A drone works sells from a catalogue to survey teams, university labs and small film crews. They need a large FPV quadcopter: a four-rotor aircraft, flown by radio through its own camera, that lifts their instruments from open ground. They land on rough grass, break things, and repair them with hand tools, so a damaged arm with its motor must come off without soldering. It flies outdoors in dry weather. It is a middle-priced product: cost matters, but an aircraft that bends in a normal week's use costs the customer more.

Customers already own payload carriers, spare propellers, cameras and antennas, and these must fit. The works expects to sell 4,000 a year.

| Need | Target or limit |
|---|---|
| Propellers | stock 13 inch, 6 mm bore, up to 9,000 rpm |
| Payload | 5 kg, on a carrier with four M4 screws in a 75 mm square |
| Thrust with full payload | at least 1.5 times the weight |
| Hover without payload | 20 minutes, at 420 W |
| Supply | 29.6 V lithium pack |
| Mass with pack, without payload | at most 4 kg |
| Plan size, propellers turning | at most 850 x 850 mm |
| Hard landing, full payload | 450 N on each foot and 280 N on each payload screw, nothing bent |
| Pull at each rotor mount | 90 N |
| Camera | 19 mm wide, M2 side screws; tilts from level to 40° up |
| Video antennas | two stalks with SMA plugs, clear of the propellers |

---

**Lift, and what it asks of the motors**

I size for the brief's limits: 4 kg of aircraft plus 5 kg of payload. Hovering, each rotor lifts 9 x 9.81 / 4 = 22 N. A 330 mm propeller at 9,000 rpm gives 35 to 42 N if its thrust coefficient is 0.11 to 0.13 (1.2 x 150² x 0.33⁴ = 320 N, times the coefficient). So I draw a three-blade 13 x 8 with wide blades.

At 22 N the ideal power is 229 W a rotor. With a figure of merit of 0.65 and about 6,900 rpm, that is 0.49 N m. A geared motor at 3:1 would need only 0.16 N m, but at 20,700 rpm and with gears open to dust. I drive directly, with a 48 mm outrunner rated 0.5 N m lasting and 1.1 N m peak. Its winding turns 380 rpm per volt, so it gives 0.025 N m/A: the hover takes 20 A, against 22 A lasting. Full speed takes about 0.83 N m, or 33 A, under the controller's limit of 45 A.

The pack follows from the hover: 420 W for a third of an hour is 140 Wh. With a fifth held back I need 175 Wh, so eight cells of 6 Ah (178 Wh, 1.0 kg).

**Where everything goes**

The motors sit on a 600 mm diagonal, 424 mm apart along each side, which leaves 94 mm between discs and 754 mm overall. The video antennas settle this. Their stalks rise beside the nose and cross the propeller plane about 38 mm from the blade tips. A 550 mm diagonal would leave about 13 mm, too little for a whipping stalk.

The pack lies on top, under two straps on a rubber pad. Under the belly it would not fit: the belly is 45 mm off the ground and the pack is 54 mm high. The belly is left to the payload, on four steel M4 posts clinched into the bottom plate.

**The arm and the landing**

The landing sizes the frame. The foot touches 340.5 mm from the centre and the outer root screw is at 100 mm, so the arm sees 450 x 240.5 = 108 N m. A flat aluminium arm 32 mm wide would have to be 10 mm thick, almost three times the metal of a tube. I take 6061-T6 square tube, 20 x 20 x 1.5 mm. At the screw holes its section modulus is 513 mm³, so the stress is 211 MPa against a yield of about 240. The 90 N pull of a rotor gives only 35 MPa there.

The hub is two 2 mm plates, 20 mm apart, with the tubes between them. They carry the arm's moment as tension and compression: 108 N m over 22 mm is 4.9 kN, or 89 MPa beside a root hole. One plate alone would need about 10 mm. I keep large windows out of the middle of both plates for this reason. Carbon-fibre laminate would be lighter; aluminium also takes heat from the electronics through gap pads, but its mass counts against the hover, and that stays open.

A die-cast block, glued inside each tube's root, takes two M4 screws from each plate. At the outer end two 2 mm cheeks of 7075-T6 grip the tube on four cross standoffs, and carry motor and foot. The cheek is weakest at the relief beside its motor tab: 142 MPa nominal, about 355 with the notch, where 7075 yields near 500.

The motor plate lies on the cheeks' upper edges, and their tabs take the motor torque. From below, two of the motor's four screws pull a 1.5 mm spring-steel bar against the cheeks. A rigid bar would be loose or overloaded by a tenth of a millimetre of tolerance. This one bends 0.2 mm before its spacers seat, which I estimate at about 90 N on each cheek, together twice the 90 N pull. But the tolerances of cheek and spacer can take up half of that bend or more, and then the grip is no greater than the pull. Closer tolerances or a stiffer bar must be worked out before release; the grip is still to be tested.

**A rotor that lifts out by hand**

Two 696 bearings are pressed into the motor base against shoulders. The shaft slides through them, and an M3 screw and washer under the lower one hold it. Thrust and the 18 N preload spring together put up to 60 N on the lower bearing. In a hard landing the rotor can drop 0.3 mm before a step on the shaft stops it. The air gap is also 0.3 mm, so base, bell, ring and shaft have close fits on their running diameters. The propeller sits on a serrated face under an M6 lock nut, so a stock 6 mm bore fits.

**Nose and wiring**

Two cheeks on four tapped blocks carry the camera in a moulded cradle. It turns on M2 side screws; an M3 screw on each side runs in an arc slot, stops the travel and locks it. Tilted fully up, the cradle's rear corner clears the top plate by about 2.5 mm.

The speed controller lies lowest, with the flight controller above it, both on silicone grommets. Each motor's three leads plug in at the hub's side, enter the tube through a grommet and leave through a nylon bush, passing over and under the lock bolt. The power plug stands behind the top plate on a bent bracket, so the plate lifts off without it.

**Making and assembling it**

The hub plates are laser-cut, since 4,000 of each are large and full of openings. Arm cheeks and motor plates run to 16,000 and more, so they are stamped. Feet, bushes, cradle, antenna parts and propellers are moulded, with draft and cored thick places. Motor base, bell, ring and shaft are turned, because their fits matter. Stators, magnets, bearings, camera, radios and pack are bought.

Each arm is built complete on the bench, with its plug. The electronics go on the open bottom plate, then the arms, then the top plate, antenna holder and pack. The propellers follow, and the battery is plugged in last.

**Check against the brief**

- Payload of 5 kg: at 9 kg the hover takes 0.49 of the motors' 0.5 N m, a thin margin that rests on the assumed figure of merit. Thrust is 1.6 times the weight, if the coefficient holds. Both are to be tested.
- Payload carrier: its screws fit, as the four M4 posts stand in a 75 mm square. Carrier and instruments have only 39 mm of height beneath them, so the buyer must tell me how deep they are; deeper ones need longer feet.
- Mass: met. My budget is 3.0 kg, but the aluminium pieces seem to bring it nearer 3.4 kg before the leads, against a limit of 4 kg; to be weighed.
- Hover: 20 minutes at 420 W holds at 3.0 kg. At 3.4 kg it becomes about 505 W and 17 minutes with a fifth in reserve, so I count this as missed until the frame is lighter. Some 0.4 kg plus the leads' mass must come off; carbon-fibre tubes and hub plates would save only about 0.2 kg and cost more, so I ask the buyer whether 505 W and 17 minutes, slightly worse with the leads, will do.
- Supply: met, 29.6 V.
- Propellers: met for a 6 mm bore and a hub 11 to 16 mm thick, which the shaft's thread allows. Hubs down to 7 mm need an aluminium spacer, 4 mm thick, under each nut; these spacers aren't in the model yet. I ask the buyer whether any hubs are thinner than 7 mm or thicker than 16 mm. Blades at 9,000 rpm are to be tested. The speed controller's firmware, which is no part of this design, must cap them there, because the winding would allow 12,800 rpm unloaded on a full pack, at 33.6 V.
- Plan size: met, 754 mm against 850 mm.
- Landing: the tube holds with about 14% to spare. The top plate's strap slots are closer, at an estimated 235 MPa, so this is to be tested. A harder landing bends the frame.
- Payload screws: 280 N puts 6 MPa of shear in the plate round a post. The clinch is to be tested, and so is the plate's bending between the post and the nearest root screw, 11 mm away, on top of the arm's load.
- Rotor mounts: 35 MPa in the tube, so the arm holds. The clamp's grip isn't assured until its tolerances or its bar are changed, and is then to be tested.
- Camera: met, -0.1° to 40.1° between the slot's ends.
- Antennas: met at rest, with 38 mm; the whip of the stalks in flight is to be tested.
- Arm change: met, with four M4 screws and one plug; a payload carrier that covers the lower screws comes off first. On the front right arm a cable tie is cut too, and the control antenna comes off.
- Cost: not costed; parts and tooling for 4,000 a year have to be priced before release.

Some weak spots remain. With 5 kg aboard it hovers for only about four minutes, which I also put to the buyer. There is 39 mm between payload posts and ground. An arm resonates at an estimated 90 Hz, still to be tested, and hover speed crosses that with part of the payload, so rotors and propellers must be balanced. The motors are open to rain. A blown main fuse would drop the aircraft, but without one a lead crushed in a crash could start a fire. So the works orders the pack with a 200 A fuse where the plus lead leaves the cells, under the end insulator; spare packs need the same. It is rated above the controller's full 180 A, while a dead short would draw about 1,700 A (33.6 V over an estimated 20 milliohms). That it holds in hard flying and blows only on such a short is to be tested.

Where the frame can lose those 0.4 kg and the leads' mass is still to be worked out, and the model below doesn't have it. Its release waits for the clamp's change, the costing, the tests named above and the buyer's answers on hover, propeller hubs and payload carriers.

design.py (build123d, millimetres) builds the pieces and their assembly, and ends with product, the parts list, where each made piece names the folder of its shop programs. Its other words: bodies: what moves as one, the first standing still; joins: how the copies of a body hold; joints: a tree, each at 0 in the pose drawn; holds_by: the pair that keeps a setting, or hand, or load; stops: copies that meet at the end of a range; cables: drawn only; order: each copy with the way it comes from, and how far; show: about six seconds of the product at work; yearly: how many are made in a year; spec: the ratings, loads, sizes and flows of such a product; drives: what moves each axis; tools: tool points with their payload; balances: it walks, flies, swims or balances; tolerances: datums, sizes and fits that matter, by piece. Part 1 of 3:

FILE: design.py
"""Large FPV quadcopter, 13 inch: plate hub, four tube arms, four outrunners, battery on top. The nose points to -y."""
import functools
import math

from build123d import *


UP = (Align.CENTER, Align.CENTER, Align.MIN)
DOWN = (Align.CENTER, Align.CENTER, Align.MAX)

# ---- Layout. Along an arm, r counts from the centre of the hub.
MOTOR_R = 300
ARM_Z = 57
ARMS = {"front left": 315, "rear left": 45, "rear right": 135, "front right": 225}
LEAD_SIDE = (1, -1, 1, -1)  # the flank of each arm that faces the side of the hub
SPIN = (1, -1, 1, -1)
BLADE_AT = (47, 63, 110, 62)

PLATE_T, CHEEK_T, BEZEL_T = 2, 2, 1.5
M2_CLEAR, M3_CLEAR, M4_CLEAR = 2.4, 3.4, 4.5
TAB_PLAY = 0.2
RELIEF_R = 1  # at the root of a tab
STANDOFF_D = 6
CLINCH_M3, CLINCH_M4, STUD_D = 4.2, 7.1, 3  # self-clinching nuts, standoffs and studs, and their holes
DRAFT, FINE_DRAFT, SHUT_DRAFT, CAST_DRAFT = 1, 0.6, 3, 2  # mouldings: as a rule, in seats, and where steel shuts on steel; die castings

TUBE, TUBE_WALL, TUBE_CORNER = 20, 1.5, 1
TUBE_BORE = TUBE - 2 * TUBE_WALL
TUBE_FROM, TUBE_TO = 57, 268
ROOT_SCREWS = (64, 100)
GROMMET_R, GROMMET_HOLE, GROMMET_BORE, GROMMET_OD, GROMMET_LIP = 135, 12, 8, 16, 2
LOCK_BOLT_R = 262
ROOT_H, ROOT_W, ROOT_BOSS_D, ROOT_WEB, ROOT_FILLET = TUBE_BORE - 0.2, TUBE_BORE - 0.4, 10, 3.2, 1.5  # block inside the tube's root
ROOT_LIP_L, ROOT_LIP_W, ROOT_LIP_H, ROOT_LEAD_IN = 2, 4.5, 1.3, 0.8  # its lip stops on the tube's end
ROOT_PITCH, ROOT_R = ROOT_SCREWS[1] - ROOT_SCREWS[0], sum(ROOT_SCREWS) / 2
BUSH_W, BUSH_L, BUSH_FLANGE, BUSH_FILLET = TUBE_BORE - 0.2, 2 * (TUBE_TO - LOCK_BOLT_R), 1.5, 0.8  # lines the tube's mouth
BUSH_BORE, BUSH_SLEEVE_D, BUSH_HOLE, BUSH_WINDOW_Z = 13.8, 6, (3.3, 3.7), 5  # the leads pass over and under the sleeve of the lock bolt

# ---- Hub
DECK_Z = ARM_Z - TUBE / 2  # upper face of the bottom plate
ROOF_Z = ARM_Z + TUBE / 2  # under face of the top plate
BELLY_Z, TOP_Z = DECK_Z - PLATE_T, ROOF_Z + PLATE_T
HUB_W, HUB_L, HUB_CORNER = 112, 142, 6
LOBE_W, LOBE_R, LOBE_BLEND = 32, 111, 24
TAIL_W, TAIL_Y, TAIL_BLEND = 78, 119, 12
ROOF_TAIL_Y = 97  # the top plate ends ahead of the power plug, and lifts off without it
TAIL_POSTS = [(x, 87) for x in (-33, 33)]
STACK_PITCH = 30.5  # standard 30.5 mm M3 stack pattern
PAYLOAD_PITCH, PAYLOAD_POST_L = 75, 8  # four M4 posts under the belly
VENT_CORNER = 3
# The middle of both plates is left whole: it carries the arms' bending as tension and compression
BELLY_VENTS = [(-47, 0, 8, 24), (47, 0, 8, 24), (0, 84, 48, 30)]  # x, y, width, length
ROOF_VENTS = [(-45, 0, 9, 24), (45, 0, 9, 24), (0, -110, 14, 14)]
ROOF_WINDOW = (0, 68, 36, 32)  # under the battery, to save weight

# ---- Arm end: two cheeks on cross standoffs, motor plate, clamp bar and foot
CROSS_RS, CROSS_RISE = (235, 265), (TUBE + STANDOFF_D) / 2
CROSS_POSTS = [(r, ARM_Z + s * CROSS_RISE) for r in CROSS_RS for s in (-1, 1)]
JAW_FROM, JAW_TO, JAW_HALF, JAW_WAIST = 229, 271, 17.5, 16.5
MOTOR_Z = 63
SEAT_Z = MOTOR_Z - PLATE_T  # the motor plate lies here
SPACER_D, SPACER_L, CLAMP_NIP = 8, 16, 0.2  # the screws, tightened to 1.5 N m, spring the clamp bar by the nip and seat the spacers on the motor plate
NECK_Z, NECK_R = SEAT_Z - SPACER_L - CLAMP_NIP, 291
TAB_L = 14
WINDOW_R, WINDOW_L, WINDOW_H = 248, 15, 9
HORN_R, LEG_R, HORN_Z, LEG_Z = 328, 344, 82, 19
LEG_INNER = [(327, LEG_Z), (321, 37), (316, NECK_Z)]
FOOT_BOLTS = [(336, 74.5), (336, 25)]
FOOT_TABS, FOOT_TAB_L, FOOT_TAB_H = [(333, 56), (334, 35)], 8, 3.8
FOOT_W, FOOT_TIP = 19.9, (337, 344)
FOOT_PROUD = 1  # the foot stands out of the cheeks' edges
HORN_BREAK_Z, KNEE_Z = 73, 40  # where the outer face of the foot turns
FOOT_LINES = (HORN_BREAK_Z, KNEE_Z)  # ribs across the outer face
FOOT_POCKETS = [[(330.9, 58), (337.5, 58), (342.6, 57.2), (342.5, 72.6), (338.6, 80.6), (330.9, 80.6)],  # corners r, z
                [(321.5, 50.3), (321.5, 43.5), (323.8, 36.2), (329.5, 37), (342.7, 37), (342.6, 54.8), (337.5, 54), (331.8, 54), (328, 51.1)],
                [(324.6, 33.8), (330.4, 19), (338.9, 2.6), (341.9, 2.6), (343.5, 19), (342.9, 33), (329.5, 33)]]
FOOT_WEB, FOOT_INNER_R, FOOT_SHOULDER_Z, FOOT_BOSS_D, FOOT_FILLET = 3, 319, 53, 6, 1.2
MOTOR_PLATE_R, MOTOR_PLATE_HOLE = 26.5, 12
NOTCH_W, NOTCH_END, NOTCH_AT = 5.2, 9.5, 7  # the leads rise through the motor plate, whichever way round it lies
BAR_W, BAR_T, BAR_END = 11, 1.5, 5.3

# ---- Motor, from its mounting face. Stator 41 x 14, 12 slots, 14 poles
MOTOR_PATTERN = 30  # four M4 on a 30 mm square
MOTOR_BOLT_R = MOTOR_PATTERN / math.sqrt(2)
BASE_T, BASE_ARM_W, BASE_DISC_R, BASE_FILLET = 5.5, 8, 12, 2.5
BASE_R = MOTOR_BOLT_R + BASE_ARM_W / 2
BEARING_ID, BEARING_OD, BEARING_W, BEARING_INNER, BEARING_OUTER = 6, 15, 5, 8.9, 12.1  # 696
BALL_D, BALL_R = 2.8, (BEARING_ID + BEARING_OD) / 4
BEARING_ZS = (3, 23)
SEAT_D, JOURNAL_D = BEARING_OD - 0.015, BEARING_ID - 0.01  # the outer rings are pressed in; the shaft slides through the inner rings by hand
BASE_H = BEARING_ZS[1] + BEARING_W
BASE_BORE, BASE_SHOULDER_D = 13, 21
STATOR_D, STATOR_BORE, STATOR_Z, STATOR_H, STATOR_YOKE_R, SLOTS = 41, 18, 11, 14, 11.5, 12
SPIGOT_D = STATOR_BORE - 0.04  # bond line
TOOTH_W, SHOE_T, SLOT_MOUTH = 3.2, 1.3, 2
COIL_Z0, COIL_Z1, COIL_R0, COIL_R1 = 7.5, 31.2, 11.6, 18.6
LEAD_D = 3  # 16 AWG silicone wire
LEAD_TAILS = [(-16, -NOTCH_AT), (-16, NOTCH_AT), (-11.7, 7.4)]
BELL_D, RING_ID, RING_Z0, RING_Z1 = 48, 44.6, 7, 28  # the ring's 1.7 wall carries the magnets' flux under its knee
POLES, MAGNET_T, MAGNET_W = 14, 1.5, 6.8
COMB_H, COMB_GAP = 2, MAGNET_W + 0.15  # the bell's spigot ends in a comb that spaces the magnets
BELL_SPIGOT_D = RING_ID - 0.04  # bond line
BELL_Z0 = STATOR_Z + STATOR_H - COMB_H
SPRING_ID, SPRING_OD, SPRING_H, SPRING_FREE = 7.2, 8.8, 2, 3.8  # a wave spring under the shaft's collar preloads both bearings
COLLAR_D, COLLAR_Z, COLLAR_T = 9, BASE_H + SPRING_H, 2.2
PILOT_D, PILOT_Z = SPRING_ID - 0.2, BASE_H + 0.3  # centres the spring, and stops the rotor in a hard landing
BELL_BOSS_Z = COLLAR_Z + COLLAR_T
PROP_SEAT_Z, PROP_SEAT_R, BELL_INNER_R = 39, 10, 21
BELL_OUTSIDE = [(BELL_D / 2, RING_Z1), (BELL_D / 2, 29), (22, 30), (17, 34.5), (PROP_SEAT_R, 36), (PROP_SEAT_R, PROP_SEAT_Z)]
BELL_INSIDE = [(16.2, BELL_BOSS_Z), (BELL_INNER_R, 27.8), (BELL_INNER_R, BELL_Z0)]
SPOKES, SPOKE_W, AIR_R0, AIR_R1, AIR_CORNER = 6, 3, 11.5, 20.8, 2.2
SERRATIONS, SERRATION_R, SERRATION_W, SERRATION_DEEP = 18, 5.5, 1, 0.4  # they bite into the propeller's hub
SHAFT_D, SHAFT_PRESS, SHAFT_TOP, SHAFT_TIP, THREAD_FROM = 6, 0.025, 63, 0.7, 50
SHAFT_Z0 = BEARING_ZS[0]
SHAFT_TAP, SHAFT_DRILL = 7, 10  # M3 in the lower end
RETAINER_D, RETAINER_BORE, RETAINER_T = 8.5, 3.2, 1.5
LEAD_IN = 0.3

# ---- Propeller 13 x 8, three blades
BLADES, PROP_HUB_D, PROP_HUB_H, PROP_BORE = 3, 22, 13, 6.05
PROP_POCKETS, PROP_POCKET_R, PROP_POCKET_L, PROP_POCKET_W, PROP_POCKET_DEEP = 6, 6.6, 4.4, 3, 10  # a rib lies behind each blade
BLADE_FILLET = 1.5  # where a blade meets the hub
CAMBER, BLADE_EDGE = 0.035, 0.9  # the edges are rounded to this thickness, so that they fill and don't chip
# radius, chord, blade angle, thickness, height and lead of the chord's middle
BLADE_ROWS = [(7, 15, 24, 7, 6, 0), (22, 22.5, 32, 5, 7, 0.3), (35, 27.3, 33.5, 4, 7.5, 0.6), (48, 29, 31, 3.3, 7.5, 0.8), (61, 27.8, 27.5, 2.9, 7.5, 1),
              (74, 25.7, 24, 2.6, 7.5, 1.2), (87, 23.3, 21, 2.4, 7.5, 1.4), (100, 20.8, 18.5, 2.2, 7.5, 1.6), (113, 18.1, 16.5, 2, 7.5, 1.7), (126, 15.3, 14.8, 1.8, 7.5, 1.8),
              (139, 12.3, 13.3, 1.6, 7.5, 1.8), (152, 9, 12.1, 1.4, 7.5, 1.6), (165, 5, 11, 1.2, 7.5, 1)]

# ---- Nose
NOSE_W, NOSE_Y, NOSE_REAR_Y, NOSE_GAP = 42, -128, -74, 30
BLOCK_T, BLOCK_L, BLOCK_HOLE_Y, BLOCK_TAP = 6, 11, 2.5, 8  # four blocks join the plates and carry the camera's cheeks
BLOCK_YS = (-79.5, -121.5)
NOSE_BLOCKS = [(s * (NOSE_GAP - BLOCK_T) / 2, y) for y in BLOCK_YS for s in (-1, 1)]
NOSE_POSTS = [(x, y + BLOCK_HOLE_Y) for x, y in NOSE_BLOCKS]
NOSE_SCREWS = [(y - BLOCK_HOLE_Y, ARM_Z) for y in BLOCK_YS]
CAM_Y, CAM_Z, CAM_TILT = -145, 63, 40
CAM_W, CAM_FRONT, CAM_BACK, LENS_D, LENS_FRONT = 19, 6, 7, 14, 16  # 19 mm micro camera, M2 side screws
CRADLE_W, CRADLE_FRONT, CRADLE_BACK, CRADLE_UP, CRADLE_DOWN = 29.6, 11.5, 9, 12, 20
CRADLE_WALL, CRADLE_FILLET, CRADLE_PLAY, CRADLE_WINDOW = 2, 1, 0.4, 14  # the window is for the camera's plug
CRADLE_BAY_W, PIVOT_BOSS_D, INSERT_BOSS_D, SCREW_BOSS_D, SCREW_BOSS_L = 17.6, 5.5, 8, 4.6, 6.5
INSERT_D, INSERT_DEEP, SCREW_PILOT = 4, 4.5, 1.8  # for heat-set inserts M3 and the bezel's screws
TILT_R = 13  # the lock screws' radius from the pivot
BEZEL_SCREWS = [(-5, -14), (5, -14)]
CHIN_POST = (-135, 39)
NOSE_WINDOW = (-102, 56.5, 28, 14)  # y, z, length, height: air and plugs reach the transmitter
CAM_CHEEK_FRONT, CAM_CHEEK_TOP, CAM_CHEEK_LOW = -158, 73, 44
ANTENNA_AT, ANTENNA_OUT, ANTENNA_BACK = (30, -95, 59), 24.5, 14
SMA_D, SMA_PITCH, SMA_HOLE, SMA_AF = 6.35, 0.706, 6.5, 8  # SMA, 1/4-36, and its panel hole
SMA_HEX_H, SMA_POCKET_AF, SMA_POCKET_H = 2, 8.25, 1.5  # a pocket under each ear keeps the jack from turning
STALK_D, HEAD_D, HEAD_L, ANTENNA_L = 3.4, 16, 23, 177
YOKE_T, YOKE_W, YOKE_Y0, YOKE_Y1, EAR_R = 2.5, 34, -104, -72, 7
YOKE_SPAN, YOKE_LEG_T, YOKE_LEG_L, YOKE_FILLET, YOKE_BLEND, YOKE_DEEP = NOSE_W + 1.2, 2.2, 19, 0.8, 1, 20
VTX_Y, VTX_SIZE, VTX_H, VTX_PITCH = -100.5, 28, 10, 20  # 20 mm M2 pattern
PORT_Y, PORT_Z, PORT_D, PORT_DEEP, PORT_PLUG_L = -7.5, 5, 2.4, 2.5, 6.5  # its two MMCX sockets
COMPUTER_Y, COMPUTER_SIZE, COMPUTER_H = -53, 37, 15
MODULE_FOOT, MODULE_PAD = 2, (15, 26)  # under each of the two, a gap pad leads the heat into the bottom plate
RECEIVER_AT, RECEIVER_SIZE = (-27, -60), (11, 18, 4)
SADDLE_R, SADDLE_L, SADDLE_T, SADDLE_EDGE = 126, 26, 2, 1
STUB_X, STUB_ROOT_LEAN, STUB_BEND, STUB_TIP_R = 3, 25, 36, 2.4  # the stub curves outward along its arm
STUB_ROWS = [(18, 15), (26, 12), (34, 10.2), (43, 8.8), (52, 7.6), (61, 6.4)]  # lean, diameter
STUB_BORE_X, STUB_LEAN, STUB_MOUTH, STUB_SEAT, STUB_DEEP = 2, 41, 7.5, 12, 20  # its hollow
HELIX_D, HELIX_L, COAX_D = 3, 15, 1.2  # a helical antenna for 2.4 GHz lies inside the stub
SADDLE_TIE_R = 117
DIPOLE_AT, DIPOLE_D, DIPOLE_STEM, DIPOLE_SPAN = (-28, 104), 4, 46, 58  # the receiver's second antenna stands clear of the tail
DIPOLE_TIE_Y = DIPOLE_AT[1] + 6
TIE_W, TIE_T, TIE_SLOT = 3.6, 1.2, (2, 5)

# ---- Boards
BOARD_T, BOARD_HOLE, BOARD_CORNER = 1.6, 4, 3
ESC_W, ESC_L, FC_SIZE = 80, 62, 42
DAMPER_D, DAMPER_LOW, DAMPER_HIGH = 6, 3.4, 1.6
DAMPER_H = DAMPER_LOW + BOARD_T + DAMPER_HIGH
ESC_Z = DECK_Z + DAMPER_LOW
FC_Z = ESC_Z + DAMPER_H
GAP_PAD_X, GAP_PAD = 32.6, (14, 60)  # between each row of MOSFETs and the bottom plate
PHASE_X, PHASE_Y, PHASE_PITCH, PHASE_PIN = 37.3, 17.5, 7, 2.2  # an MR60 socket for each motor; a USB plug passes between two of them
PHASE_YS = [PHASE_Y + k * PHASE_PITCH for k in (-1, 0, 1)]
PHASE_W, PHASE_H, PHASE_BACK, PHASE_MOUTH, PHASE_DEEP, PHASE_GRIP = 22, 8.5, 1.8, 15.7, 9, 10
PHASE_HOLE, POWER_HOLE, CAP_HOLE = PHASE_PIN + 0.3, 4.5, 1.6
FRONT_SOCKET_X, SIDE_SOCKET_Y = 5.5, -4
POWER_X, POWER_Y, POWER_D = 10, 26, 6.5  # 8 AWG
CANS, CAP_D, CAP_L, CAP_Y, CAP_PITCH, CAP_PAD_Y = 4, 10, 22, 42, 5, 28.5  # the capacitor bank
CAP_W, CAP_TIE_Y = CANS * CAP_D, CAP_Y + CAP_L / 2

# ---- Battery
PAD_T, PAD_W, PAD_FROM, PAD_TO = 3, 54, -54, 88
PACK_W, PACK_L, PACK_H, PACK_FRONT, PACK_CORNER = 61, 146, 54, -56, 5
SLEEVE_T, SLEEVE_MOUTH = 0.6, (40, 36, 16)
PACK_Z = TOP_Z + PAD_T
STRAP_YS, STRAP_W, STRAP_T = (0, 64), 20, 1.5
STRAP_SLOT_X, STRAP_SLOT_W, STRAP_SLOT_L = PACK_W / 2 + STRAP_T / 2, 3.5, 21.5
PLUG_X, PLUG_Y, PLUG_Z, PLUG_LEAN = 3, 114, 77, 35  # the power plug leans out from behind the pack
PLUG_W, PLUG_D, PLUG_POLES, PLUG_PIN = 29, 15, 13, 8  # QS8
PLUG_FLANGE, PLUG_HOLES, PLUG_COVER = 2.5, 38, (9, 9)  # the cover over its solder cups: depth, height
PLUG_H, SOCKET_H, SOCKET_RIBS, SOCKET_RIB_PITCH = 13, 20, 4, 3.5
BOOT_D, BOOT_L, BOOT_LEAN, BOOT_Y = 7.4, 6, -60, 3.6  # the socket's cap leads both wires out aslant, side by side
BRACKET_T, BRACKET_BEND, BRACKET_SEAT_W, BRACKET_FOOT_W = 1.5, 1.5, 51, 36  # the plug's bracket
BRACKET_FRONT, BRACKET_BACK, BRACKET_CORNER = PLUG_Y - 9, PLUG_Y + 9, 2  # where its flanges end, and where they bend
BRACKET_SCREWS = [(x, 111) for x in (-12, 12)]
BALANCE_X, BALANCE_Z, BALANCE_LEAN, BALANCE_SIZE = 36, 70, 8, (8, 4, 24)  # the balance plug hangs on its lead behind the top plate


def square(pitch, x=0, y=0):
    return [(x + i * pitch / 2, y + j * pitch / 2) for i in (-1, 1) for j in (-1, 1)]


def polar(r, angle):
    return r * math.cos(math.radians(angle)), r * math.sin(math.radians(angle))


def near(vertices, points, reach=0.5):
    return [v for v in vertices if any(math.hypot(v.X - x, v.Y - y) < reach for x, y in points)]


def rounded(corners):
    """A face from corners (x, y, radius)."""
    with BuildSketch(mode=Mode.PRIVATE) as sketch:
        Polygon(*[c[:2] for c in corners], align=None)
        for radius in sorted({c[2] for c in corners if c[2]}):
            fillet(near(sketch.vertices(), [c[:2] for c in corners if c[2] == radius], 0.01), radius)
    return sketch.sketch_local


def turned(profile):
    """A solid of revolution about z from (radius, z) points."""
    with BuildPart(mode=Mode.PRIVATE) as part:
        with BuildSketch(Plane.XZ):
            Polygon(*profile, align=None)
        revolve(axis=Axis.Z)
    return part.part


def pocket_from(floor, depth, radius):
    """The room of a moulded pocket: it widens from its floor, whose edges are rounded."""
    with BuildPart(mode=Mode.PRIVATE) as room:
        extrude(floor, amount=depth, taper=-FINE_DRAFT)
        fillet([edge for edge in room.edges() if floor.distance_to(edge @ 0.5) < 0.01], radius)
    return room.part


def inside_corners(part, where=lambda at: True):
    """The sharp hollow edges of a part whose middles lie where asked."""
    corners = []
    for edge in part.edges():
        at = edge @ 0.5
        normals = [face.normal_at(at) for face in part.faces() if where(at) and edge in face.edges()]
        if len(normals) == 2 and normals[0].get_angle(normals[1]) > 30 and part.is_inside(at + (normals[0] - normals[1]) * 0.03):
            corners.append(edge)
    return corners


# =============================== Hub ===============================
ROOT_HOLES = [polar(r, a) for a in ARMS.values() for r in ROOT_SCREWS]
CLINCH_HOLES = {STUD_D: square(STACK_PITCH), CLINCH_M4: square(PAYLOAD_PITCH)}


def hub_outline(tail):
    with BuildSketch(mode=Mode.PRIVATE) as sketch:
        Rectangle(HUB_W, HUB_L / 2, align=(Align.CENTER, Align.MAX))
        Rectangle(HUB_W, HUB_W / 2, align=(Align.CENTER, Align.MIN))
        with PolarLocations(LOBE_R / 2, 4, 45):
            Rectangle(LOBE_R, LOBE_W)
        Rectangle(TAIL_W, tail, align=(Align.CENTER, Align.MIN))
        Rectangle(NOSE_W, -NOSE_Y, align=(Align.CENTER, Align.MAX))
        waist = LOBE_W / math.sqrt(2)
        blends = [(s * HUB_W / 2, t * (HUB_W / 2 - waist)) for s in (-1, 1) for t in (-1, 1)] + [(s * (HUB_L / 2 - waist), -HUB_L / 2) for s in (-1, 1)]
        crotches = [(s * TAIL_W / 2, TAIL_W / 2 + waist) for s in (-1, 1)]
        fillet([v for v in sketch.vertices() if v not in near(sketch.vertices(), blends + crotches)], HUB_CORNER)
        fillet(near(sketch.vertices(), blends), LOBE_BLEND)
        fillet(near(sketch.vertices(), crotches), TAIL_BLEND)
    return sketch.sketch_local


def make_bottom_plate():
    with BuildPart() as plate:
        with BuildSketch():
            add(hub_outline(TAIL_Y))
            for x, y, w, l in BELLY_VENTS:
                with Locations((x, y)):
                    RectangleRounded(w, l, VENT_CORNER, mode=Mode.SUBTRACT)
            for x, y, width in ((0, CAP_TIE_Y, CAP_W), (DIPOLE_AT[0], DIPOLE_TIE_Y, DIPOLE_D)):  # for two cable ties
                with Locations((x, y)), GridLocations(width + TIE_SLOT[0], 0, 2, 1):
                    RectangleRounded(*TIE_SLOT, 0.5, mode=Mode.SUBTRACT)
        extrude(amount=PLATE_T)
        with Locations(ROOT_HOLES):
            Hole(M4_CLEAR / 2)
        with Locations(NOSE_POSTS + TAIL_POSTS + square(STACK_PITCH, 0, COMPUTER_Y) + BRACKET_SCREWS):
            Hole(M3_CLEAR / 2)
        with Locations(square(VTX_PITCH, 0, VTX_Y)):
            Hole(M2_CLEAR / 2)
        for d, places in CLINCH_HOLES.items():
            with Locations(places):
                Hole(d / 2)
    return plate.part


def make_top_plate():
    with BuildPart() as plate:
        with BuildSketch():
            add(hub_outline(ROOF_TAIL_Y))
            for x, y, w, l in [*ROOF_VENTS, ROOF_WINDOW]:
                with Locations((x, y)):
                    RectangleRounded(w, l, VENT_CORNER, mode=Mode.SUBTRACT)
            with Locations([(s * STRAP_SLOT_X, y) for s in (-1, 1) for y in STRAP_YS]):
                SlotOverall(STRAP_SLOT_L, STRAP_SLOT_W, rotation=90, mode=Mode.SUBTRACT)
        extrude(amount=PLATE_T)
        with Locations(ROOT_HOLES):
            Hole(M4_CLEAR / 2)
        with Locations(NOSE_POSTS + TAIL_POSTS):
            Hole(M3_CLEAR / 2)
    return plate.part


def make_grip_pad():
    with BuildPart() as pad:
        with BuildSketch():
            with Locations((0, (PAD_FROM + PAD_TO) / 2)):
                RectangleRounded(PAD_W, PAD_TO - PAD_FROM, PACK_CORNER)
        extrude(amount=PAD_T)
    return pad.part


PLUG_AT = Pos(PLUG_X, PLUG_Y, PLUG_Z) * Rot(0, PLUG_LEAN, 0)
# The outer face of each flange of the bracket where its bend begins, with z pointing into the sheet, and the flange's width
BRACKET_FLANGES = [(Pos(0, BRACKET_BACK, DECK_Z), BRACKET_FOOT_W), (PLUG_AT * Pos(0, BRACKET_BACK - PLUG_Y, 0) * Rot(0, 180, 0), BRACKET_SEAT_W)]


def bracket_flange(width):
    """Flat, reaching toward -y from its bend; the plug's seat is notched for the solder cups. Both have holes for self-clinching nuts."""
    seat = width == BRACKET_SEAT_W
    with BuildSketch(mode=Mode.PRIVATE) as flange:
        Rectangle(width, BRACKET_BACK - BRACKET_FRONT, align=(Align.CENTER, Align.MAX))
        if seat:
            with Locations((0, BRACKET_FRONT - BRACKET_BACK)):
                Rectangle(PLUG_W - 3, 2 * (PLUG_Y - BRACKET_FRONT) + PLUG_COVER[0] + 1, mode=Mode.SUBTRACT)
        fillet([v for v in flange.vertices() if v.Y < -1], BRACKET_CORNER)
        with Locations([(x, y - BRACKET_BACK) for x, y in ([(s * PLUG_HOLES / 2, PLUG_Y) for s in (-1, 1)] if seat else BRACKET_SCREWS)]):
            Circle(CLINCH_M3 / 2, mode=Mode.SUBTRACT)
    return flange.sketch_local


def bracket_wall():
    """The corners x, z of the upright between the two bends."""
    corners = [(place * Pos(s * width / 2, 0, BRACKET_BEND + BRACKET_T)).position for place, width in BRACKET_FLANGES for s in (-1, 1)]
    return [(corner.X, corner.Z) for corner in corners]


def make_plug_bracket():
    with BuildPart() as bracket:
        with BuildSketch(Plane.XZ.offset(-BRACKET_BACK - BRACKET_BEND)):
            Polygon(*bracket_wall(), align=None)
        extrude(amount=BRACKET_T, dir=(0, 1, 0))
        for place, width in BRACKET_FLANGES:
            extrude(place * bracket_flange(width), amount=BRACKET_T)
            with BuildSketch(Plane(place * Plane.YZ.location * Pos(0, BRACKET_BEND + BRACKET_T))):
                Circle(BRACKET_BEND + BRACKET_T)
                Circle(BRACKET_BEND, mode=Mode.SUBTRACT)
                Rectangle(width, width, align=(Align.MIN, Align.MAX), mode=Mode.INTERSECT)
            extrude(amount=width / 2, both=True)
    return bracket.part


# =============================== Arm ===============================
def make_arm_tube():
    """Along x from its root end."""
    with BuildPart() as tube:
        with BuildSketch(Plane.YZ):
            RectangleRounded(TUBE, TUBE, TUBE_CORNER)
            Rectangle(TUBE_BORE, TUBE_BORE, mode=Mode.SUBTRACT)
        extrude(amount=TUBE_TO - TUBE_FROM)
        with Locations([(r - TUBE_FROM, 0) for r in ROOT_SCREWS]):
            Hole(M4_CLEAR / 2)
        with Locations(Plane.XZ):
            with Locations((LOCK_BOLT_R - TUBE_FROM, 0)):
                Hole(M3_CLEAR / 2)
            with Locations((GROMMET_R - TUBE_FROM, 0, -TUBE / 2)):
                Hole(GROMMET_HOLE / 2, 2 * TUBE_WALL)
    return tube.part


ROOT_TIP, ROOT_STOP = (ROOT_PITCH + ROOT_BOSS_D) / 2, TUBE_FROM - ROOT_R  # from the middle between the block's screws
ROOT_HEEL = ROOT_STOP - ROOT_LIP_L


def make_root_block():
    """Two tapped bosses on a web, with fins that centre them in the tube; parted in the middle."""
    h, c, lip = ROOT_H / 2, ROOT_LEAD_IN, ROOT_H / 2 + ROOT_LIP_H
    with BuildPart() as block:
        with BuildSketch() as outline:
            Rectangle(ROOT_PITCH, ROOT_WEB)
            with GridLocations(ROOT_PITCH, 0, 2, 1):
                Circle(ROOT_BOSS_D / 2)
                SlotOverall(ROOT_W, ROOT_WEB, rotation=90)
            with Locations((ROOT_HEEL, 0)):
                RectangleRounded(-ROOT_HEEL - ROOT_PITCH / 2, ROOT_LIP_W, 0.9, align=(Align.MIN, Align.CENTER))
            fillet([v for v in outline.vertices() if abs(math.hypot(abs(v.X) - ROOT_PITCH / 2, v.Y) - ROOT_BOSS_D / 2) < 0.01 and abs(v.Y) > 1], ROOT_FILLET)
        extrude(amount=lip)
        draft(block.faces().filter_by(Axis.Z, reverse=True), Plane.XY, CAST_DRAFT)
        mirror(about=Plane.XY)
        with BuildSketch(Plane.XZ):
            Polygon((ROOT_HEEL - 1, -h), (ROOT_TIP - c, -h), (ROOT_TIP + c, 2 * c - h), (ROOT_TIP + c, h - 2 * c), (ROOT_TIP - c, h), (ROOT_STOP, h),
                    (ROOT_STOP - 2 * ROOT_LIP_H * math.tan(math.radians(CAST_DRAFT)), lip + ROOT_LIP_H), (ROOT_HEEL - 1, lip + ROOT_LIP_H), align=None)
        extrude(amount=ROOT_W, both=True, mode=Mode.INTERSECT)
        with GridLocations(ROOT_PITCH, 0, 2, 1):
            Hole(2)  # M4 through
    return block.part


def make_tube_bush():
    """Keeps the leads off the tube's sawn edge and off the lock bolt, and backs the walls under that bolt; x = 0 is the tube's end."""
    bolt = LOCK_BOLT_R - TUBE_TO
    with BuildPart() as bush:
        with BuildSketch(Plane.YZ):
            RectangleRounded(BUSH_W, BUSH_W, 2)
        extrude(amount=-BUSH_L, taper=FINE_DRAFT)
        chamfer(bush.edges().group_by(Axis.X)[0], 0.5)
        with BuildSketch(Plane.YZ):
            RectangleRounded(TUBE - 0.6, TUBE - 0.6, TUBE_CORNER)
        extrude(amount=BUSH_FLANGE, taper=DRAFT)
        for way in (1, -1):
            with BuildSketch(Plane.YZ.offset(bolt)):
                RectangleRounded(BUSH_BORE, BUSH_BORE, 1)
            extrude(amount=way * BUSH_L, taper=-FINE_DRAFT, mode=Mode.SUBTRACT)
        fillet(bush.faces().sort_by(Axis.X)[-1].inner_wires()[0].edges(), BUSH_FILLET)
        with BuildSketch(Plane.ZY.offset(-bolt)):  # the sleeve, flared into both walls
            Rectangle(BUSH_SLEEVE_D / 2 + 2 * BUSH_FILLET, (BUSH_W + BUSH_BORE) / 2, align=(Align.MIN, Align.CENTER))
            with Locations((BUSH_SLEEVE_D, 0)):
                RectangleRounded(BUSH_SLEEVE_D, BUSH_BORE + 0.2, BUSH_FILLET, mode=Mode.SUBTRACT)
        revolve(axis=Axis((bolt, 0, 0), (0, 1, 0)))
        with Locations(Plane.XZ * Pos(bolt, 0)):
            Cone(BUSH_HOLE[1] / 2, BUSH_HOLE[0] / 2, TUBE, mode=Mode.SUBTRACT)
    return bush.part


def make_arm_cheek():
    """Flat; x counts from the motor's axis, y from the floor."""
    top, low, waist = ARM_Z + JAW_HALF, ARM_Z - JAW_HALF, JAW_HALF - JAW_WAIST
    a, b = CROSS_RS[0] + 5, CROSS_RS[1] - 5
    outline = [(JAW_FROM, low, 4), (a, low, 5), (a + 4, low + waist, 5), (b - 4, low + waist, 5), (b, low, 5), (JAW_TO + 1, low, 10), (NECK_R, NECK_Z, 10),
               (*LEG_INNER[2], 4), (*LEG_INNER[1], 10), (*LEG_INNER[0], 4), (LEG_R, LEG_Z, 5), (LEG_R, HORN_BREAK_Z, 10), (LEG_R - 6, HORN_Z, 4), (HORN_R, HORN_Z, 3), (HORN_R, SEAT_Z, 1.2),
               (JAW_TO, SEAT_Z, 4), (JAW_TO, top, 4), (b, top, 5), (b - 4, top - waist, 5), (a + 4, top - waist, 5), (a, top, 5), (JAW_FROM, top, 4)]
    with BuildPart() as cheek:
        with BuildSketch():
            add(rounded([(r - MOTOR_R, z, f) for r, z, f in outline]))
            with Locations((0, SEAT_Z)):
                Rectangle(TAB_L, PLATE_T - TAB_PLAY, align=(Align.CENTER, Align.MIN))
                with GridLocations(TAB_L + 2 * RELIEF_R, 0, 2, 1):
                    Circle(RELIEF_R, mode=Mode.SUBTRACT)
            with Locations((WINDOW_R - MOTOR_R, ARM_Z)):
                SlotOverall(WINDOW_L, WINDOW_H, mode=Mode.SUBTRACT)
            with Locations([(r - MOTOR_R, z) for r, z in FOOT_TABS]):
                RectangleRounded(FOOT_TAB_L + 0.3, FOOT_TAB_H + 0.3, 1.3, mode=Mode.SUBTRACT)
        extrude(amount=CHEEK_T)
        with Locations([(r - MOTOR_R, z) for r, z in CROSS_POSTS + FOOT_BOLTS + [(LOCK_BOLT_R, ARM_Z)]]):
            Hole(M3_CLEAR / 2)
    return cheek.part


def foot_pockets():
    """What is cored out of one side, round the bosses of the bolts."""
    with BuildPart(mode=Mode.PRIVATE) as pockets:
        with BuildSketch(Plane.XY.offset(FOOT_WEB / 2)) as outlines:
            for pocket in FOOT_POCKETS:
                Polygon(*[(r - MOTOR_R, z) for r, z in pocket], align=None)
            with Locations([(r - MOTOR_R, z) for r, z in FOOT_BOLTS]):
                Circle(FOOT_BOSS_D / 2, mode=Mode.SUBTRACT)
            fillet(near(outlines.vertices(), [(r - MOTOR_R, z) for pocket in FOOT_POCKETS for r, z in pocket]), FOOT_FILLET + 0.2)
        extrude(amount=FOOT_W / 2, dir=(0, 0, 1), taper=-DRAFT)
        fillet([edge for floor in pockets.faces().group_by(Axis.Z)[0] for edge in floor.outer_wire().edges()], FOOT_FILLET)
        fillet([edge for floor in pockets.faces().group_by(Axis.Z)[0] for boss in floor.inner_wires() for edge in boss.edges()], FOOT_FILLET / 2)
    return pockets.part


def make_foot():
    """Lying on its side, with x and y as in the cheek; parted in the middle, and cored from both sides."""
    out = LEG_R + FOOT_PROUD
    corners = [(FOOT_TIP[0], 0, 1.5), (FOOT_TIP[1], 0, 1.5), (out + 1, LEG_Z, 10), (out, KNEE_Z, 10), (out, HORN_BREAK_Z, 10), (out - 5, HORN_Z + FOOT_PROUD, 4),
               (HORN_R + 0.5, HORN_Z + FOOT_PROUD, 3), (HORN_R + 0.5, FOOT_SHOULDER_Z + 1, 1), (FOOT_INNER_R, FOOT_SHOULDER_Z, 2), (FOOT_INNER_R, NECK_Z - 2, 5), (HORN_R, LEG_Z - 1, 10)]
    with BuildPart() as foot:
        with BuildSketch():
            add(rounded([(r - MOTOR_R, z, f) for r, z, f in corners]))
        extrude(amount=FOOT_W / 2)
        draft(foot.faces().filter_by(Axis.Z, reverse=True), Plane.XY, DRAFT)
        with BuildSketch():
            with Locations([(out - 0.8 - MOTOR_R, z) for z in FOOT_LINES]):
                RectangleRounded(2.8, 1.6, 0.6)
        extrude(amount=FOOT_W / 2 - 0.5, taper=DRAFT)
        add(foot_pockets(), mode=Mode.SUBTRACT)
        with BuildSketch(Plane.XY.offset(FOOT_W / 2)):
            with Locations([(r - MOTOR_R, z) for r, z in FOOT_TABS]):
                RectangleRounded(FOOT_TAB_L, FOOT_TAB_H, 1.2)
        extrude(amount=CHEEK_T - 0.5, taper=DRAFT)
        with Locations([(r - MOTOR_R, z) for r, z in FOOT_BOLTS]):
            Cone(M3_CLEAR / 2, M3_CLEAR / 2 + 0.1, FOOT_W / 2, align=UP, mode=Mode.SUBTRACT)
        mirror(about=Plane.XY)
    return foot.part


def make_motor_plate():
    with BuildPart() as plate:
        with BuildSketch() as outline:
            Circle(MOTOR_PLATE_R)
            with GridLocations(2 * MOTOR_PLATE_R, 2 * NOTCH_AT, 2, 2):
                RectangleRounded(2 * (MOTOR_PLATE_R - NOTCH_END), NOTCH_W, 2, mode=Mode.SUBTRACT)
            fillet([v for v in outline.vertices() if abs(math.hypot(v.X, v.Y) - MOTOR_PLATE_R) < 0.01 and abs(v.Y) > 1], 2.5)
            with GridLocations(0, TUBE + CHEEK_T, 1, 2):
                Rectangle(TAB_L + TAB_PLAY, CHEEK_T + TAB_PLAY, mode=Mode.SUBTRACT)
        extrude(amount=PLATE_T)
        Hole(MOTOR_PLATE_HOLE / 2)
        with PolarLocations(MOTOR_BOLT_R, 4):
            Hole(M4_CLEAR / 2)
    return plate.part


def make_clamp_bar():
    with BuildPart() as bar:
        with BuildSketch():
            RectangleRounded(BAR_W, 2 * (MOTOR_BOLT_R + BAR_END), 4)
        extrude(amount=BAR_T)
        with PolarLocations(MOTOR_BOLT_R, 2, 90):
            Hole(M4_CLEAR / 2)
    return bar.part


# =============================== Motor ===============================
def base_outline():
    with BuildSketch(mode=Mode.PRIVATE) as sketch:
        Circle(BASE_DISC_R)
        for turn in (0, 90):
            SlotOverall(2 * BASE_R, BASE_ARM_W, rotation=turn)
        fillet([v for v in sketch.vertices() if abs(math.hypot(v.X, v.Y) - BASE_DISC_R) < 0.01], BASE_FILLET)
    return sketch.sketch_local


def make_motor_base():
    seat, low, high = SEAT_D / 2, BEARING_ZS[0] + BEARING_W, BEARING_ZS[1]
    with BuildPart() as base:
        extrude(base_outline(), amount=BASE_T)
        add(turned([(0, BASE_T), (BASE_SHOULDER_D / 2, BASE_T), (BASE_SHOULDER_D / 2, STATOR_Z), (SPIGOT_D / 2, STATOR_Z), (SPIGOT_D / 2, BASE_H - LEAD_IN), (SPIGOT_D / 2 - LEAD_IN, BASE_H), (0, BASE_H)]))
        add(turned([(0, 0), (seat + LEAD_IN, 0), (seat, LEAD_IN), (seat, low), (BASE_BORE / 2, low), (BASE_BORE / 2, high), (seat, high), (seat, BASE_H - LEAD_IN), (seat + LEAD_IN, BASE_H), (0, BASE_H)]), mode=Mode.SUBTRACT)
        with PolarLocations(MOTOR_BOLT_R, 4):
            Hole(2)  # M4 through
    return base.part


def make_stator_core():
    with BuildPart() as core:
        with BuildSketch(Plane.XY.offset(STATOR_Z)):
            Circle(STATOR_D / 2)
            Circle(STATOR_D / 2 - SHOE_T, mode=Mode.SUBTRACT)
            with PolarLocations(STATOR_D / 2, SLOTS, 180 / SLOTS):
                Rectangle(4 * SHOE_T, SLOT_MOUTH, mode=Mode.SUBTRACT)
            with PolarLocations((STATOR_YOKE_R + STATOR_D / 2 - SHOE_T) / 2, SLOTS):
                Rectangle(STATOR_D / 2 - STATOR_YOKE_R, TOOTH_W)
            Circle(STATOR_YOKE_R)
            Circle(STATOR_BORE / 2, mode=Mode.SUBTRACT)
        extrude(amount=STATOR_H)
    return core.part


def make_stator_winding():
    """Twelve coils, the ring of wires that links them, and three lead tails."""
    middle, slope = (COIL_Z0 + COIL_Z1) / 2, math.tan(math.pi / SLOTS)
    with BuildPart() as coil:
        for r, trim in ((COIL_R0, 1), (15.6, 0), (COIL_R1, 2.6)):
            with BuildSketch(Plane.YZ.offset(r)):
                with Locations((0, middle - trim / 2)):
                    SlotOverall(COIL_Z1 - COIL_Z0 - trim, 2 * r * slope - 0.7, rotation=90)
        loft(ruled=True)
        with Locations((0, 0, STATOR_Z)):
            Box(STATOR_D, TOOTH_W, STATOR_H, align=UP, mode=Mode.SUBTRACT)
    with BuildPart() as winding:
        with PolarLocations(0, SLOTS):
            add(coil.part)
        add(turned([(COIL_R0 + 1, COIL_Z0 - 0.4), (COIL_R1 - 0.4, COIL_Z0 - 0.4), (COIL_R1 - 0.4, COIL_Z0 + 1), (COIL_R0 + 1, COIL_Z0 + 1)]))
        with Locations([(x, y, 0.4) for x, y in LEAD_TAILS]):
            Cylinder(LEAD_D / 2 - 0.5, COIL_Z0 - 0.6, align=UP)
    return winding.part


def air_window():
    with BuildSketch(mode=Mode.PRIVATE) as sketch:
        Circle(AIR_R1)
        Circle(AIR_R0, mode=Mode.SUBTRACT)
        apex = SPOKE_W / 2 / math.sin(math.pi / SPOKES)
        Polygon((apex, 0), *[(apex + x, y) for x, y in (polar(BELL_D, -180 / SPOKES), polar(BELL_D, 180 / SPOKES))], align=None, mode=Mode.INTERSECT)
        fillet(sketch.vertices(), AIR_CORNER)
    return sketch.sketch_local


def make_motor_bell():
    bore, spigot = SHAFT_D / 2, BELL_SPIGOT_D / 2
    with BuildPart() as bell:
        add(turned([(bore, PROP_SEAT_Z), (bore, BELL_BOSS_Z + LEAD_IN), (bore + LEAD_IN, BELL_BOSS_Z), *BELL_INSIDE, (spigot - LEAD_IN, BELL_Z0), (spigot, BELL_Z0 + LEAD_IN), (spigot, RING_Z1), *BELL_OUTSIDE]))
        with BuildSketch(Plane.XY.offset(BELL_Z0)):
            with PolarLocations(0, SPOKES):
                add(air_window())
        extrude(amount=PROP_SEAT_Z - BELL_Z0, mode=Mode.SUBTRACT)
        with BuildSketch(Plane.XY.offset(BELL_Z0)):
            with PolarLocations(BELL_INNER_R, POLES):
                Rectangle(2 * MAGNET_T + 1, COMB_GAP)
        extrude(amount=COMB_H, mode=Mode.SUBTRACT)
        with BuildSketch(Plane.XY.offset(PROP_SEAT_Z)):
            with PolarLocations(PROP_SEAT_R, SERRATIONS):
                SlotCenterToCenter(2 * (PROP_SEAT_R - SERRATION_R), SERRATION_W)
        extrude(amount=-SERRATION_DEEP, mode=Mode.SUBTRACT)
    return bell.part


def make_flux_ring():
    with BuildPart() as ring:
        with Locations((0, 0, RING_Z0)):
            Cylinder(BELL_D / 2, RING_Z1 - RING_Z0, align=UP)
        Hole(RING_ID / 2)
        chamfer(ring.edges().filter_by(GeomType.CIRCLE).group_by(Axis.Z)[0].sort_by(SortBy.RADIUS)[-1], LEAD_IN)
    return ring.part


def make_magnet():
    with BuildPart() as magnet:
        with BuildSketch(Plane.XY.offset(STATOR_Z)):
            Circle(RING_ID / 2 - 0.02)
            Circle(RING_ID / 2 - MAGNET_T, mode=Mode.SUBTRACT)
            Rectangle(RING_ID, MAGNET_W, align=(Align.MIN, Align.CENTER), mode=Mode.INTERSECT)
        extrude(amount=STATOR_H)
    return magnet.part


def make_motor_shaft():
    r, journal, pilot, press = SHAFT_D / 2, JOURNAL_D / 2, PILOT_D / 2, (SHAFT_D + SHAFT_PRESS) / 2
    with BuildPart() as shaft:
        add(turned([(0, SHAFT_Z0), (r - LEAD_IN, SHAFT_Z0), (journal, SHAFT_Z0 + LEAD_IN), (journal, PILOT_Z), (pilot - 0.1, PILOT_Z), (pilot, PILOT_Z + LEAD_IN), (pilot, COLLAR_Z), (COLLAR_D / 2, COLLAR_Z),
                    (COLLAR_D / 2, BELL_BOSS_Z), (press, BELL_BOSS_Z), (press, PROP_SEAT_Z - 1), (r, PROP_SEAT_Z - 0.5), (r, SHAFT_TOP - SHAFT_TIP), (r - SHAFT_TIP, SHAFT_TOP), (0, SHAFT_TOP)]))
        add(turned([(0, SHAFT_Z0), (1.5, SHAFT_Z0), (1.5, SHAFT_Z0 + SHAFT_TAP), (1.25, SHAFT_Z0 + SHAFT_TAP), (1.25, SHAFT_Z0 + SHAFT_DRILL), (0, SHAFT_Z0 + SHAFT_DRILL + 0.75)]), mode=Mode.SUBTRACT)
    return shaft.part


def make_retaining_washer():
    with BuildPart() as washer:
        Cylinder(RETAINER_D / 2, RETAINER_T, align=UP)
        Hole(RETAINER_BORE / 2)
    return washer.part


def make_bearing_ring(inside, outside):
    with BuildPart() as ring:
        Cylinder(outside / 2, BEARING_W, align=UP)
        Hole(inside / 2)
        chamfer(ring.edges().filter_by(GeomType.CIRCLE), 0.2)
    return ring.part


def make_bearing_inner():
    with BuildPart() as ring:
        add(make_bearing_ring(BEARING_ID, BEARING_INNER))
        with Locations((0, 0, BEARING_W / 2)):
            Torus(BALL_R, BALL_D / 2 + 0.03, mode=Mode.SUBTRACT)
    return ring.part


def make_bearing_outer():
    """The outer ring, with its shields and the room of the balls."""
    with BuildPart() as ring:
        add(make_bearing_ring(BEARING_OUTER, BEARING_OD))
        with Locations((0, 0, LEAD_IN)):
            Cylinder(BEARING_OD / 2 - 1, BEARING_W - 2 * LEAD_IN, align=UP)
        Hole(BEARING_INNER / 2 + 0.05)
        with Locations((0, 0, BEARING_W / 2)):
            Torus(BALL_R, BALL_D / 2)
    return ring.part


# =============================== Propeller ===============================
def blade_point(row, u, side, hand):
    """A point of a blade's section: u from -1 at the trailing to 1 at the leading edge; side 1 is the back, -1 the face, 0 the camber line."""
    r, chord, angle, thick, height, lead = row
    across, rise = polar(chord / 2, angle)
    half = (thick - BLADE_EDGE) / 2 * math.sqrt(max(1 - u * u, 0)) * (1 + 0.3 * u) + BLADE_EDGE / 2 * math.sqrt(max(1 - abs(u) ** (chord / BLADE_EDGE / 2), 0))
    return Vector(r, hand * (lead + u * across), height + u * rise + CAMBER * chord * (1 - u * u) + side * half)


@functools.cache
def blade(hand):
    turns = [math.pi / 2 + k * math.pi / 12 for k in range(24)]
    sections = [Wire([Edge.make_spline([blade_point(row, math.cos(t), math.copysign(1, math.sin(t)), hand) for t in turns], periodic=True, parameters=list(range(25)))]) for row in BLADE_ROWS]
    return Solid.make_loft(sections)


def propeller(hand):
    slope = math.tan(math.radians(DRAFT))
    with BuildPart() as prop:
        add(turned([(0, 0), (PROP_HUB_D / 2, 0), (PROP_HUB_D / 2 - slope * PROP_HUB_H, PROP_HUB_H), (0, PROP_HUB_H)]).rotate(Axis.Z, 180 / BLADES))
        with PolarLocations(0, BLADES):
            add(blade(hand))
        fillet([edge for root in prop.faces().filter_by(GeomType.CONE)[0].inner_wires() for edge in root.edges()], BLADE_FILLET)
        Hole(PROP_BORE / 2)
        with BuildSketch():
            with PolarLocations(PROP_POCKET_R, PROP_POCKETS, 180 / PROP_POCKETS):
                SlotOverall(PROP_POCKET_L, PROP_POCKET_W, rotation=90)
        extrude(amount=PROP_POCKET_DEEP, taper=DRAFT, mode=Mode.SUBTRACT)
    return prop.part


def make_propeller_ccw():
    return propeller(1)


def make_propeller_cw():
    return propeller(-1)


# =============================== Nose ===============================
def tilted(y, z, angle):
    """Where a point of the camera, given from the pivot, lies when the camera looks up by angle."""
    c, s = polar(1, angle)
    return CAM_Y + y * c + z * s, CAM_Z - y * s + z * c

def make_camera_cheek():
    """Flat; x is the aircraft's y, and y the height."""
    step, (chin_y, chin_z), low, high = NOSE_Y - 1.5, CHIN_POST, DECK_Z + TAB_PLAY, ROOF_Z - TAB_PLAY
    outline = [(NOSE_REAR_Y, low, 1), (NOSE_REAR_Y, high, 1), (step, high, 1.2), (step - 3, CAM_CHEEK_TOP, 3), (CAM_CHEEK_FRONT + 4, CAM_CHEEK_TOP, 5), (CAM_CHEEK_FRONT, ARM_Z, 10),
               (CAM_CHEEK_FRONT, CAM_CHEEK_LOW, 3), (chin_y - 7, CAM_CHEEK_LOW, 3), (chin_y - 4, chin_z - 5, 4), (step, chin_z - 5, 4), (step, low, 1.2)]
    with BuildPart() as cheek:
        with BuildSketch():
            add(rounded(outline))
            with Locations(NOSE_WINDOW[:2]):
                RectangleRounded(*NOSE_WINDOW[2:], VENT_CORNER, mode=Mode.SUBTRACT)
            with BuildLine(mode=Mode.PRIVATE) as track:
                ThreePointArc(*[tilted(0, -TILT_R, a) for a in (1, CAM_TILT / 2, CAM_TILT - 1)])
            SlotArc(track.edges()[0], M3_CLEAR + 0.1, mode=Mode.SUBTRACT)
        extrude(amount=CHEEK_T)
        with Locations((CAM_Y, CAM_Z)):
            Hole(1.1)  # the pivot
        with Locations(CHIN_POST, *NOSE_SCREWS):
            Hole(M3_CLEAR / 2)
    return cheek.part


def make_nose_block():
    """Tapped M3 from above and below for the plates, and across for a cheek."""
    with BuildPart() as block:
        Box(BLOCK_T, BLOCK_L, TUBE)
        for side in (1, -1):
            with Locations(Plane((0, BLOCK_HOLE_Y, side * TUBE / 2), z_dir=(0, 0, side))):
                CounterBoreHole(1.25, 1.5, BLOCK_TAP)
        with Locations(Plane.YZ):
            with Locations((-BLOCK_HOLE_Y, 0)):
                Hole(1.5)
    return block.part


def flank_pocket():
    """What is cored out of the cradle's left flank, round the bosses of pivot and insert."""
    w, floor = CRADLE_WALL, (CAM_W + CRADLE_PLAY) / 2 + CRADLE_WALL
    with BuildPart(mode=Mode.PRIVATE) as pocket:
        with BuildSketch(Plane.YZ.offset(floor)) as outline:
            with Locations((w - CRADLE_FRONT, w - CRADLE_DOWN)):
                Rectangle(CRADLE_FRONT + CRADLE_BACK - 2 * w, CRADLE_UP + CRADLE_DOWN - 2 * w, align=Align.MIN)
            with Locations((0, -CRADLE_DOWN)):
                SlotCenterToCenter(2 * (CRADLE_DOWN - TILT_R), INSERT_BOSS_D, rotation=90, mode=Mode.SUBTRACT)
            fillet([v for v in outline.vertices() if v.Y > 0 or v.Y < w + 0.1 - CRADLE_DOWN], CRADLE_FILLET + 0.2)
            Circle(PIVOT_BOSS_D / 2, mode=Mode.SUBTRACT)
        extrude(amount=CRADLE_W / 2 - floor + 1, taper=-DRAFT)
        fillet(pocket.faces().sort_by(Axis.X)[0].edges(), CRADLE_FILLET)
    return pocket.part


def make_camera_cradle():
    """About the pivot. The camera goes in from the front; the bay under it is cored from behind, and the flanks, which the cheeks cover, from the sides."""
    w, seat, middle = CRADLE_WALL, (CAM_W + CRADLE_PLAY) / 2, (CRADLE_UP - CRADLE_DOWN) / 2
    bay_top, bay_floor = -seat - w, w - CRADLE_DOWN
    with BuildPart() as cradle:
        for depth in (CRADLE_FRONT, -CRADLE_BACK):
            with BuildSketch(Plane.XZ):
                with Locations((0, middle)):
                    RectangleRounded(CRADLE_W, CRADLE_UP + CRADLE_DOWN, 2)
            extrude(amount=depth, taper=FINE_DRAFT)
        add([flank_pocket(), flank_pocket().mirror(Plane.YZ)], mode=Mode.SUBTRACT)
        add(pocket_from(Plane.XZ.offset(-CAM_BACK) * rounded([(*corner, CRADLE_FILLET + 0.5) for corner in ((-seat, -seat), (seat, -seat), (seat, seat), (-seat, seat))]),
                        CAM_BACK + CRADLE_FRONT + 1, CRADLE_FILLET), mode=Mode.SUBTRACT)
        with BuildSketch(Plane.XZ.offset(-CRADLE_BACK)):
            RectangleRounded(CRADLE_WINDOW, CRADLE_WINDOW, 2)
        extrude(amount=2 * w, taper=-SHUT_DRAFT, mode=Mode.SUBTRACT)
        with BuildSketch(Plane.XZ.offset(CRADLE_FRONT - w), mode=Mode.PRIVATE) as bay:
            with Locations((0, (bay_top + bay_floor) / 2)):
                RectangleRounded(CRADLE_BAY_W, bay_top - bay_floor, CRADLE_FILLET + 0.2)
        add(pocket_from(bay.sketch, -CRADLE_FRONT - CRADLE_BACK, CRADLE_FILLET), mode=Mode.SUBTRACT)
        with BuildSketch(Plane.XZ.offset(CRADLE_FRONT - w / 2)):
            with Locations(BEZEL_SCREWS):
                Circle(SCREW_BOSS_D / 2)
                Rectangle(SCREW_BOSS_D, (SCREW_BOSS_D + w) / 2, align=(Align.CENTER, Align.MIN))
        extrude(amount=w / 2 - SCREW_BOSS_L, taper=DRAFT)
        with Locations(Plane.XZ.offset(CRADLE_FRONT)):
            with Locations(BEZEL_SCREWS):
                Hole(SCREW_PILOT / 2, SCREW_BOSS_L)
        with Locations(Plane.YZ):
            Hole(M2_CLEAR / 2)
        for side in (1, -1):
            with Locations(Plane((side * CRADLE_W / 2, 0, -TILT_R), z_dir=(side, 0, 0))):
                Hole(INSERT_D / 2, INSERT_DEEP)
    return cradle.part


def make_camera_bezel():
    with BuildPart() as bezel:
        with BuildSketch():
            with Locations((0, (CRADLE_UP - CRADLE_DOWN) / 2)):
                RectangleRounded(CRADLE_W - 0.6, CRADLE_UP + CRADLE_DOWN, 2)
        extrude(amount=BEZEL_T)
        Hole(LENS_D / 2 + 0.5)
        with Locations(BEZEL_SCREWS):
            Hole(M2_CLEAR / 2)
    return bezel.part


def antenna_place(side):
    return Pos(side * ANTENNA_AT[0], *ANTENNA_AT[1:]) * Rot(-ANTENNA_BACK, 0, 0) * Rot(0, side * ANTENNA_OUT, 0)


def ear_place(side):
    """The upper face of an ear, in the holder's coordinates."""
    return Pos(0, 0, -TOP_Z) * antenna_place(side)


def yoke_section(more, top):
    """Across the nose: the room between the yoke's legs, or so much more."""
    x, splay = YOKE_SPAN / 2 + more, math.tan(math.radians(SHUT_DRAFT))
    half = [(x + YOKE_DEEP * splay, -YOKE_DEEP, 0), (x - top * splay, top, YOKE_FILLET + more)]
    return Plane.XZ * rounded(half + [(-x, z, r) for x, z, r in reversed(half)])


def jack_pocket(side):
    """Takes the hexagon of an SMA jack between two flats, and is open to the ear's low side."""
    with BuildPart(mode=Mode.PRIVATE) as room:
        with BuildSketch(Plane.XY.offset(-YOKE_T)):
            RegularPolygon(SMA_POCKET_AF / 2, 6, major_radius=False)
            Rectangle(2 * EAR_R, SMA_POCKET_AF, align=(Align.MIN, Align.CENTER))
        extrude(amount=-SMA_POCKET_H, taper=-2 * DRAFT)
    return room.part.moved(ear_place(side) * Rot(0, 0, 90 - side * 60))


def make_antenna_holder():
    """A yoke over the nose, with a slanted ear on each side for an SMA jack; z = 0 is the under face of the bridge."""
    centre = (ear_place(1) * Pos(0, 0, -YOKE_T)).position
    with BuildPart(mode=Mode.PRIVATE) as ear:
        with BuildSketch(Plane.XY.offset(-YOKE_DEEP)):
            with Locations((centre.X, centre.Y)):
                Circle(EAR_R)
                Rectangle(centre.X - (YOKE_SPAN + YOKE_LEG_T) / 2, 2 * EAR_R, align=(Align.MAX, Align.CENTER))
        extrude(amount=YOKE_DEEP, taper=DRAFT)
        split(bisect_by=Plane(ear_place(1)), keep=Keep.BOTTOM)
        mirror(about=Plane.YZ)
    with BuildPart() as holder:
        with BuildSketch(Plane.XY.offset(-YOKE_DEEP)):
            with Locations((0, YOKE_Y0)):
                Rectangle(2 * YOKE_SPAN, YOKE_LEG_L, align=(Align.CENTER, Align.MIN))
        extrude(amount=YOKE_DEEP + 2 * YOKE_T, taper=DRAFT)
        extrude(yoke_section(YOKE_LEG_T, YOKE_T), amount=2 * YOKE_Y0, both=True, mode=Mode.INTERSECT)
        add(ear.part)
        extrude(yoke_section(0, 0), amount=2 * YOKE_Y0, both=True, mode=Mode.SUBTRACT)
        for side in (1, -1):
            add(under_ear(side), mode=Mode.SUBTRACT)
            add(jack_pocket(side), mode=Mode.SUBTRACT)
            with Locations(ear_place(side)):
                Cylinder(SMA_HOLE / 2, YOKE_T, align=DOWN, mode=Mode.SUBTRACT)
        with BuildSketch():
            with Locations((0, YOKE_Y1)):
                RectangleRounded(YOKE_W, YOKE_Y1 - YOKE_Y0 - YOKE_LEG_L / 2, 4, align=(Align.CENTER, Align.MAX))
        extrude(amount=YOKE_T, taper=DRAFT)
        fillet(inside_corners(holder.part, lambda at: at.Z > 0 or abs(at.X) < YOKE_SPAN / 2 + YOKE_LEG_T + 0.7), YOKE_BLEND)
        with Locations(NOSE_POSTS[:2]):
            Hole(M3_CLEAR / 2)
    return holder.part


def under_ear(side):
    """All that lies under an ear and its leg."""
    with BuildPart(mode=Mode.PRIVATE) as room:
        with Locations((side * (YOKE_SPAN / 2 - 1), ANTENNA_AT[1], 0)):
            Box(2 * YOKE_SPAN, 2 * YOKE_SPAN, 4 * YOKE_DEEP, align=(Align.MIN if side > 0 else Align.MAX, Align.CENTER, Align.MAX))
        split(bisect_by=Plane(ear_place(side)).offset(-YOKE_T - SMA_POCKET_H), keep=Keep.BOTTOM)
    return room.part


STUB = Pos(STUB_BORE_X, 0, 0) * Rot(0, STUB_LEAN, 0)


def stub_room():
    """The hollow of the stub, open below, and a slot for the coaxial lead."""
    seat = HELIX_D / 2 + 0.08
    with BuildPart(mode=Mode.PRIVATE) as room:
        add(turned([(0, -STUB_MOUTH), (STUB_MOUTH / 2 + 0.3, -STUB_MOUTH), (STUB_MOUTH / 2, 0), (seat + 0.1, STUB_SEAT), (seat, STUB_DEEP), (0, STUB_DEEP)]))
        with BuildSketch(Plane.XY.offset(-SADDLE_T)):
            Rectangle(COAX_D + 0.8, TUBE / 2 + 1, align=(Align.CENTER, Align.MIN))
        extrude(amount=3 * SADDLE_T, taper=DRAFT)
    return room.part.moved(STUB)


def make_antenna_saddle():
    """Sits on top of a tube under a cable tie; its curved stub shields the receiver's antenna."""
    bend = Pos(STUB_X, 0, 0) * Rot(0, STUB_ROOT_LEAN, 0) * Pos(STUB_BEND, 0, 0)
    with BuildPart() as saddle:
        for lean, d in STUB_ROWS:
            with BuildSketch(Plane(bend * Rot(0, lean - STUB_ROOT_LEAN, 0) * Pos(-STUB_BEND, 0, 0))):
                Circle(d / 2)
        loft()
        fillet(saddle.faces().filter_by(GeomType.PLANE).sort_by(Axis.Z)[-1].edges(), STUB_TIP_R)
        for way in (1, -1):
            with BuildSketch(Plane.XZ):
                RectangleRounded(SADDLE_L, 2 * SADDLE_T, SADDLE_EDGE)
            extrude(amount=way * TUBE / 2, taper=DRAFT)
        fillet(saddle.faces().filter_by(Axis.Y).edges(), 0.7)
        split(bisect_by=Plane.XY)
        fillet(inside_corners(saddle.part), SADDLE_EDGE)
        add(stub_room(), mode=Mode.SUBTRACT)
    return saddle.part


# =============================== Boards ===============================
def bare_board(w, l):
    with BuildPart() as board:
        with BuildSketch():
            RectangleRounded(w, l, BOARD_CORNER)
        extrude(amount=BOARD_T)
        with Locations(square(STACK_PITCH)):
            Hole(BOARD_HOLE / 2)
    return board.part


def make_speed_controller():
    with BuildPart() as board:
        add(bare_board(ESC_W, ESC_L))
        with Locations([(s * PHASE_X, t * y) for s in (-1, 1) for t in (-1, 1) for y in PHASE_YS]):
            Hole(PHASE_HOLE / 2)
        with Locations((-POWER_X, POWER_Y), (POWER_X, POWER_Y)):
            Hole(POWER_HOLE / 2)
        with Locations((-CAP_PITCH / 2, CAP_PAD_Y), (CAP_PITCH / 2, CAP_PAD_Y)):
            Hole(CAP_HOLE / 2)
    return board.part
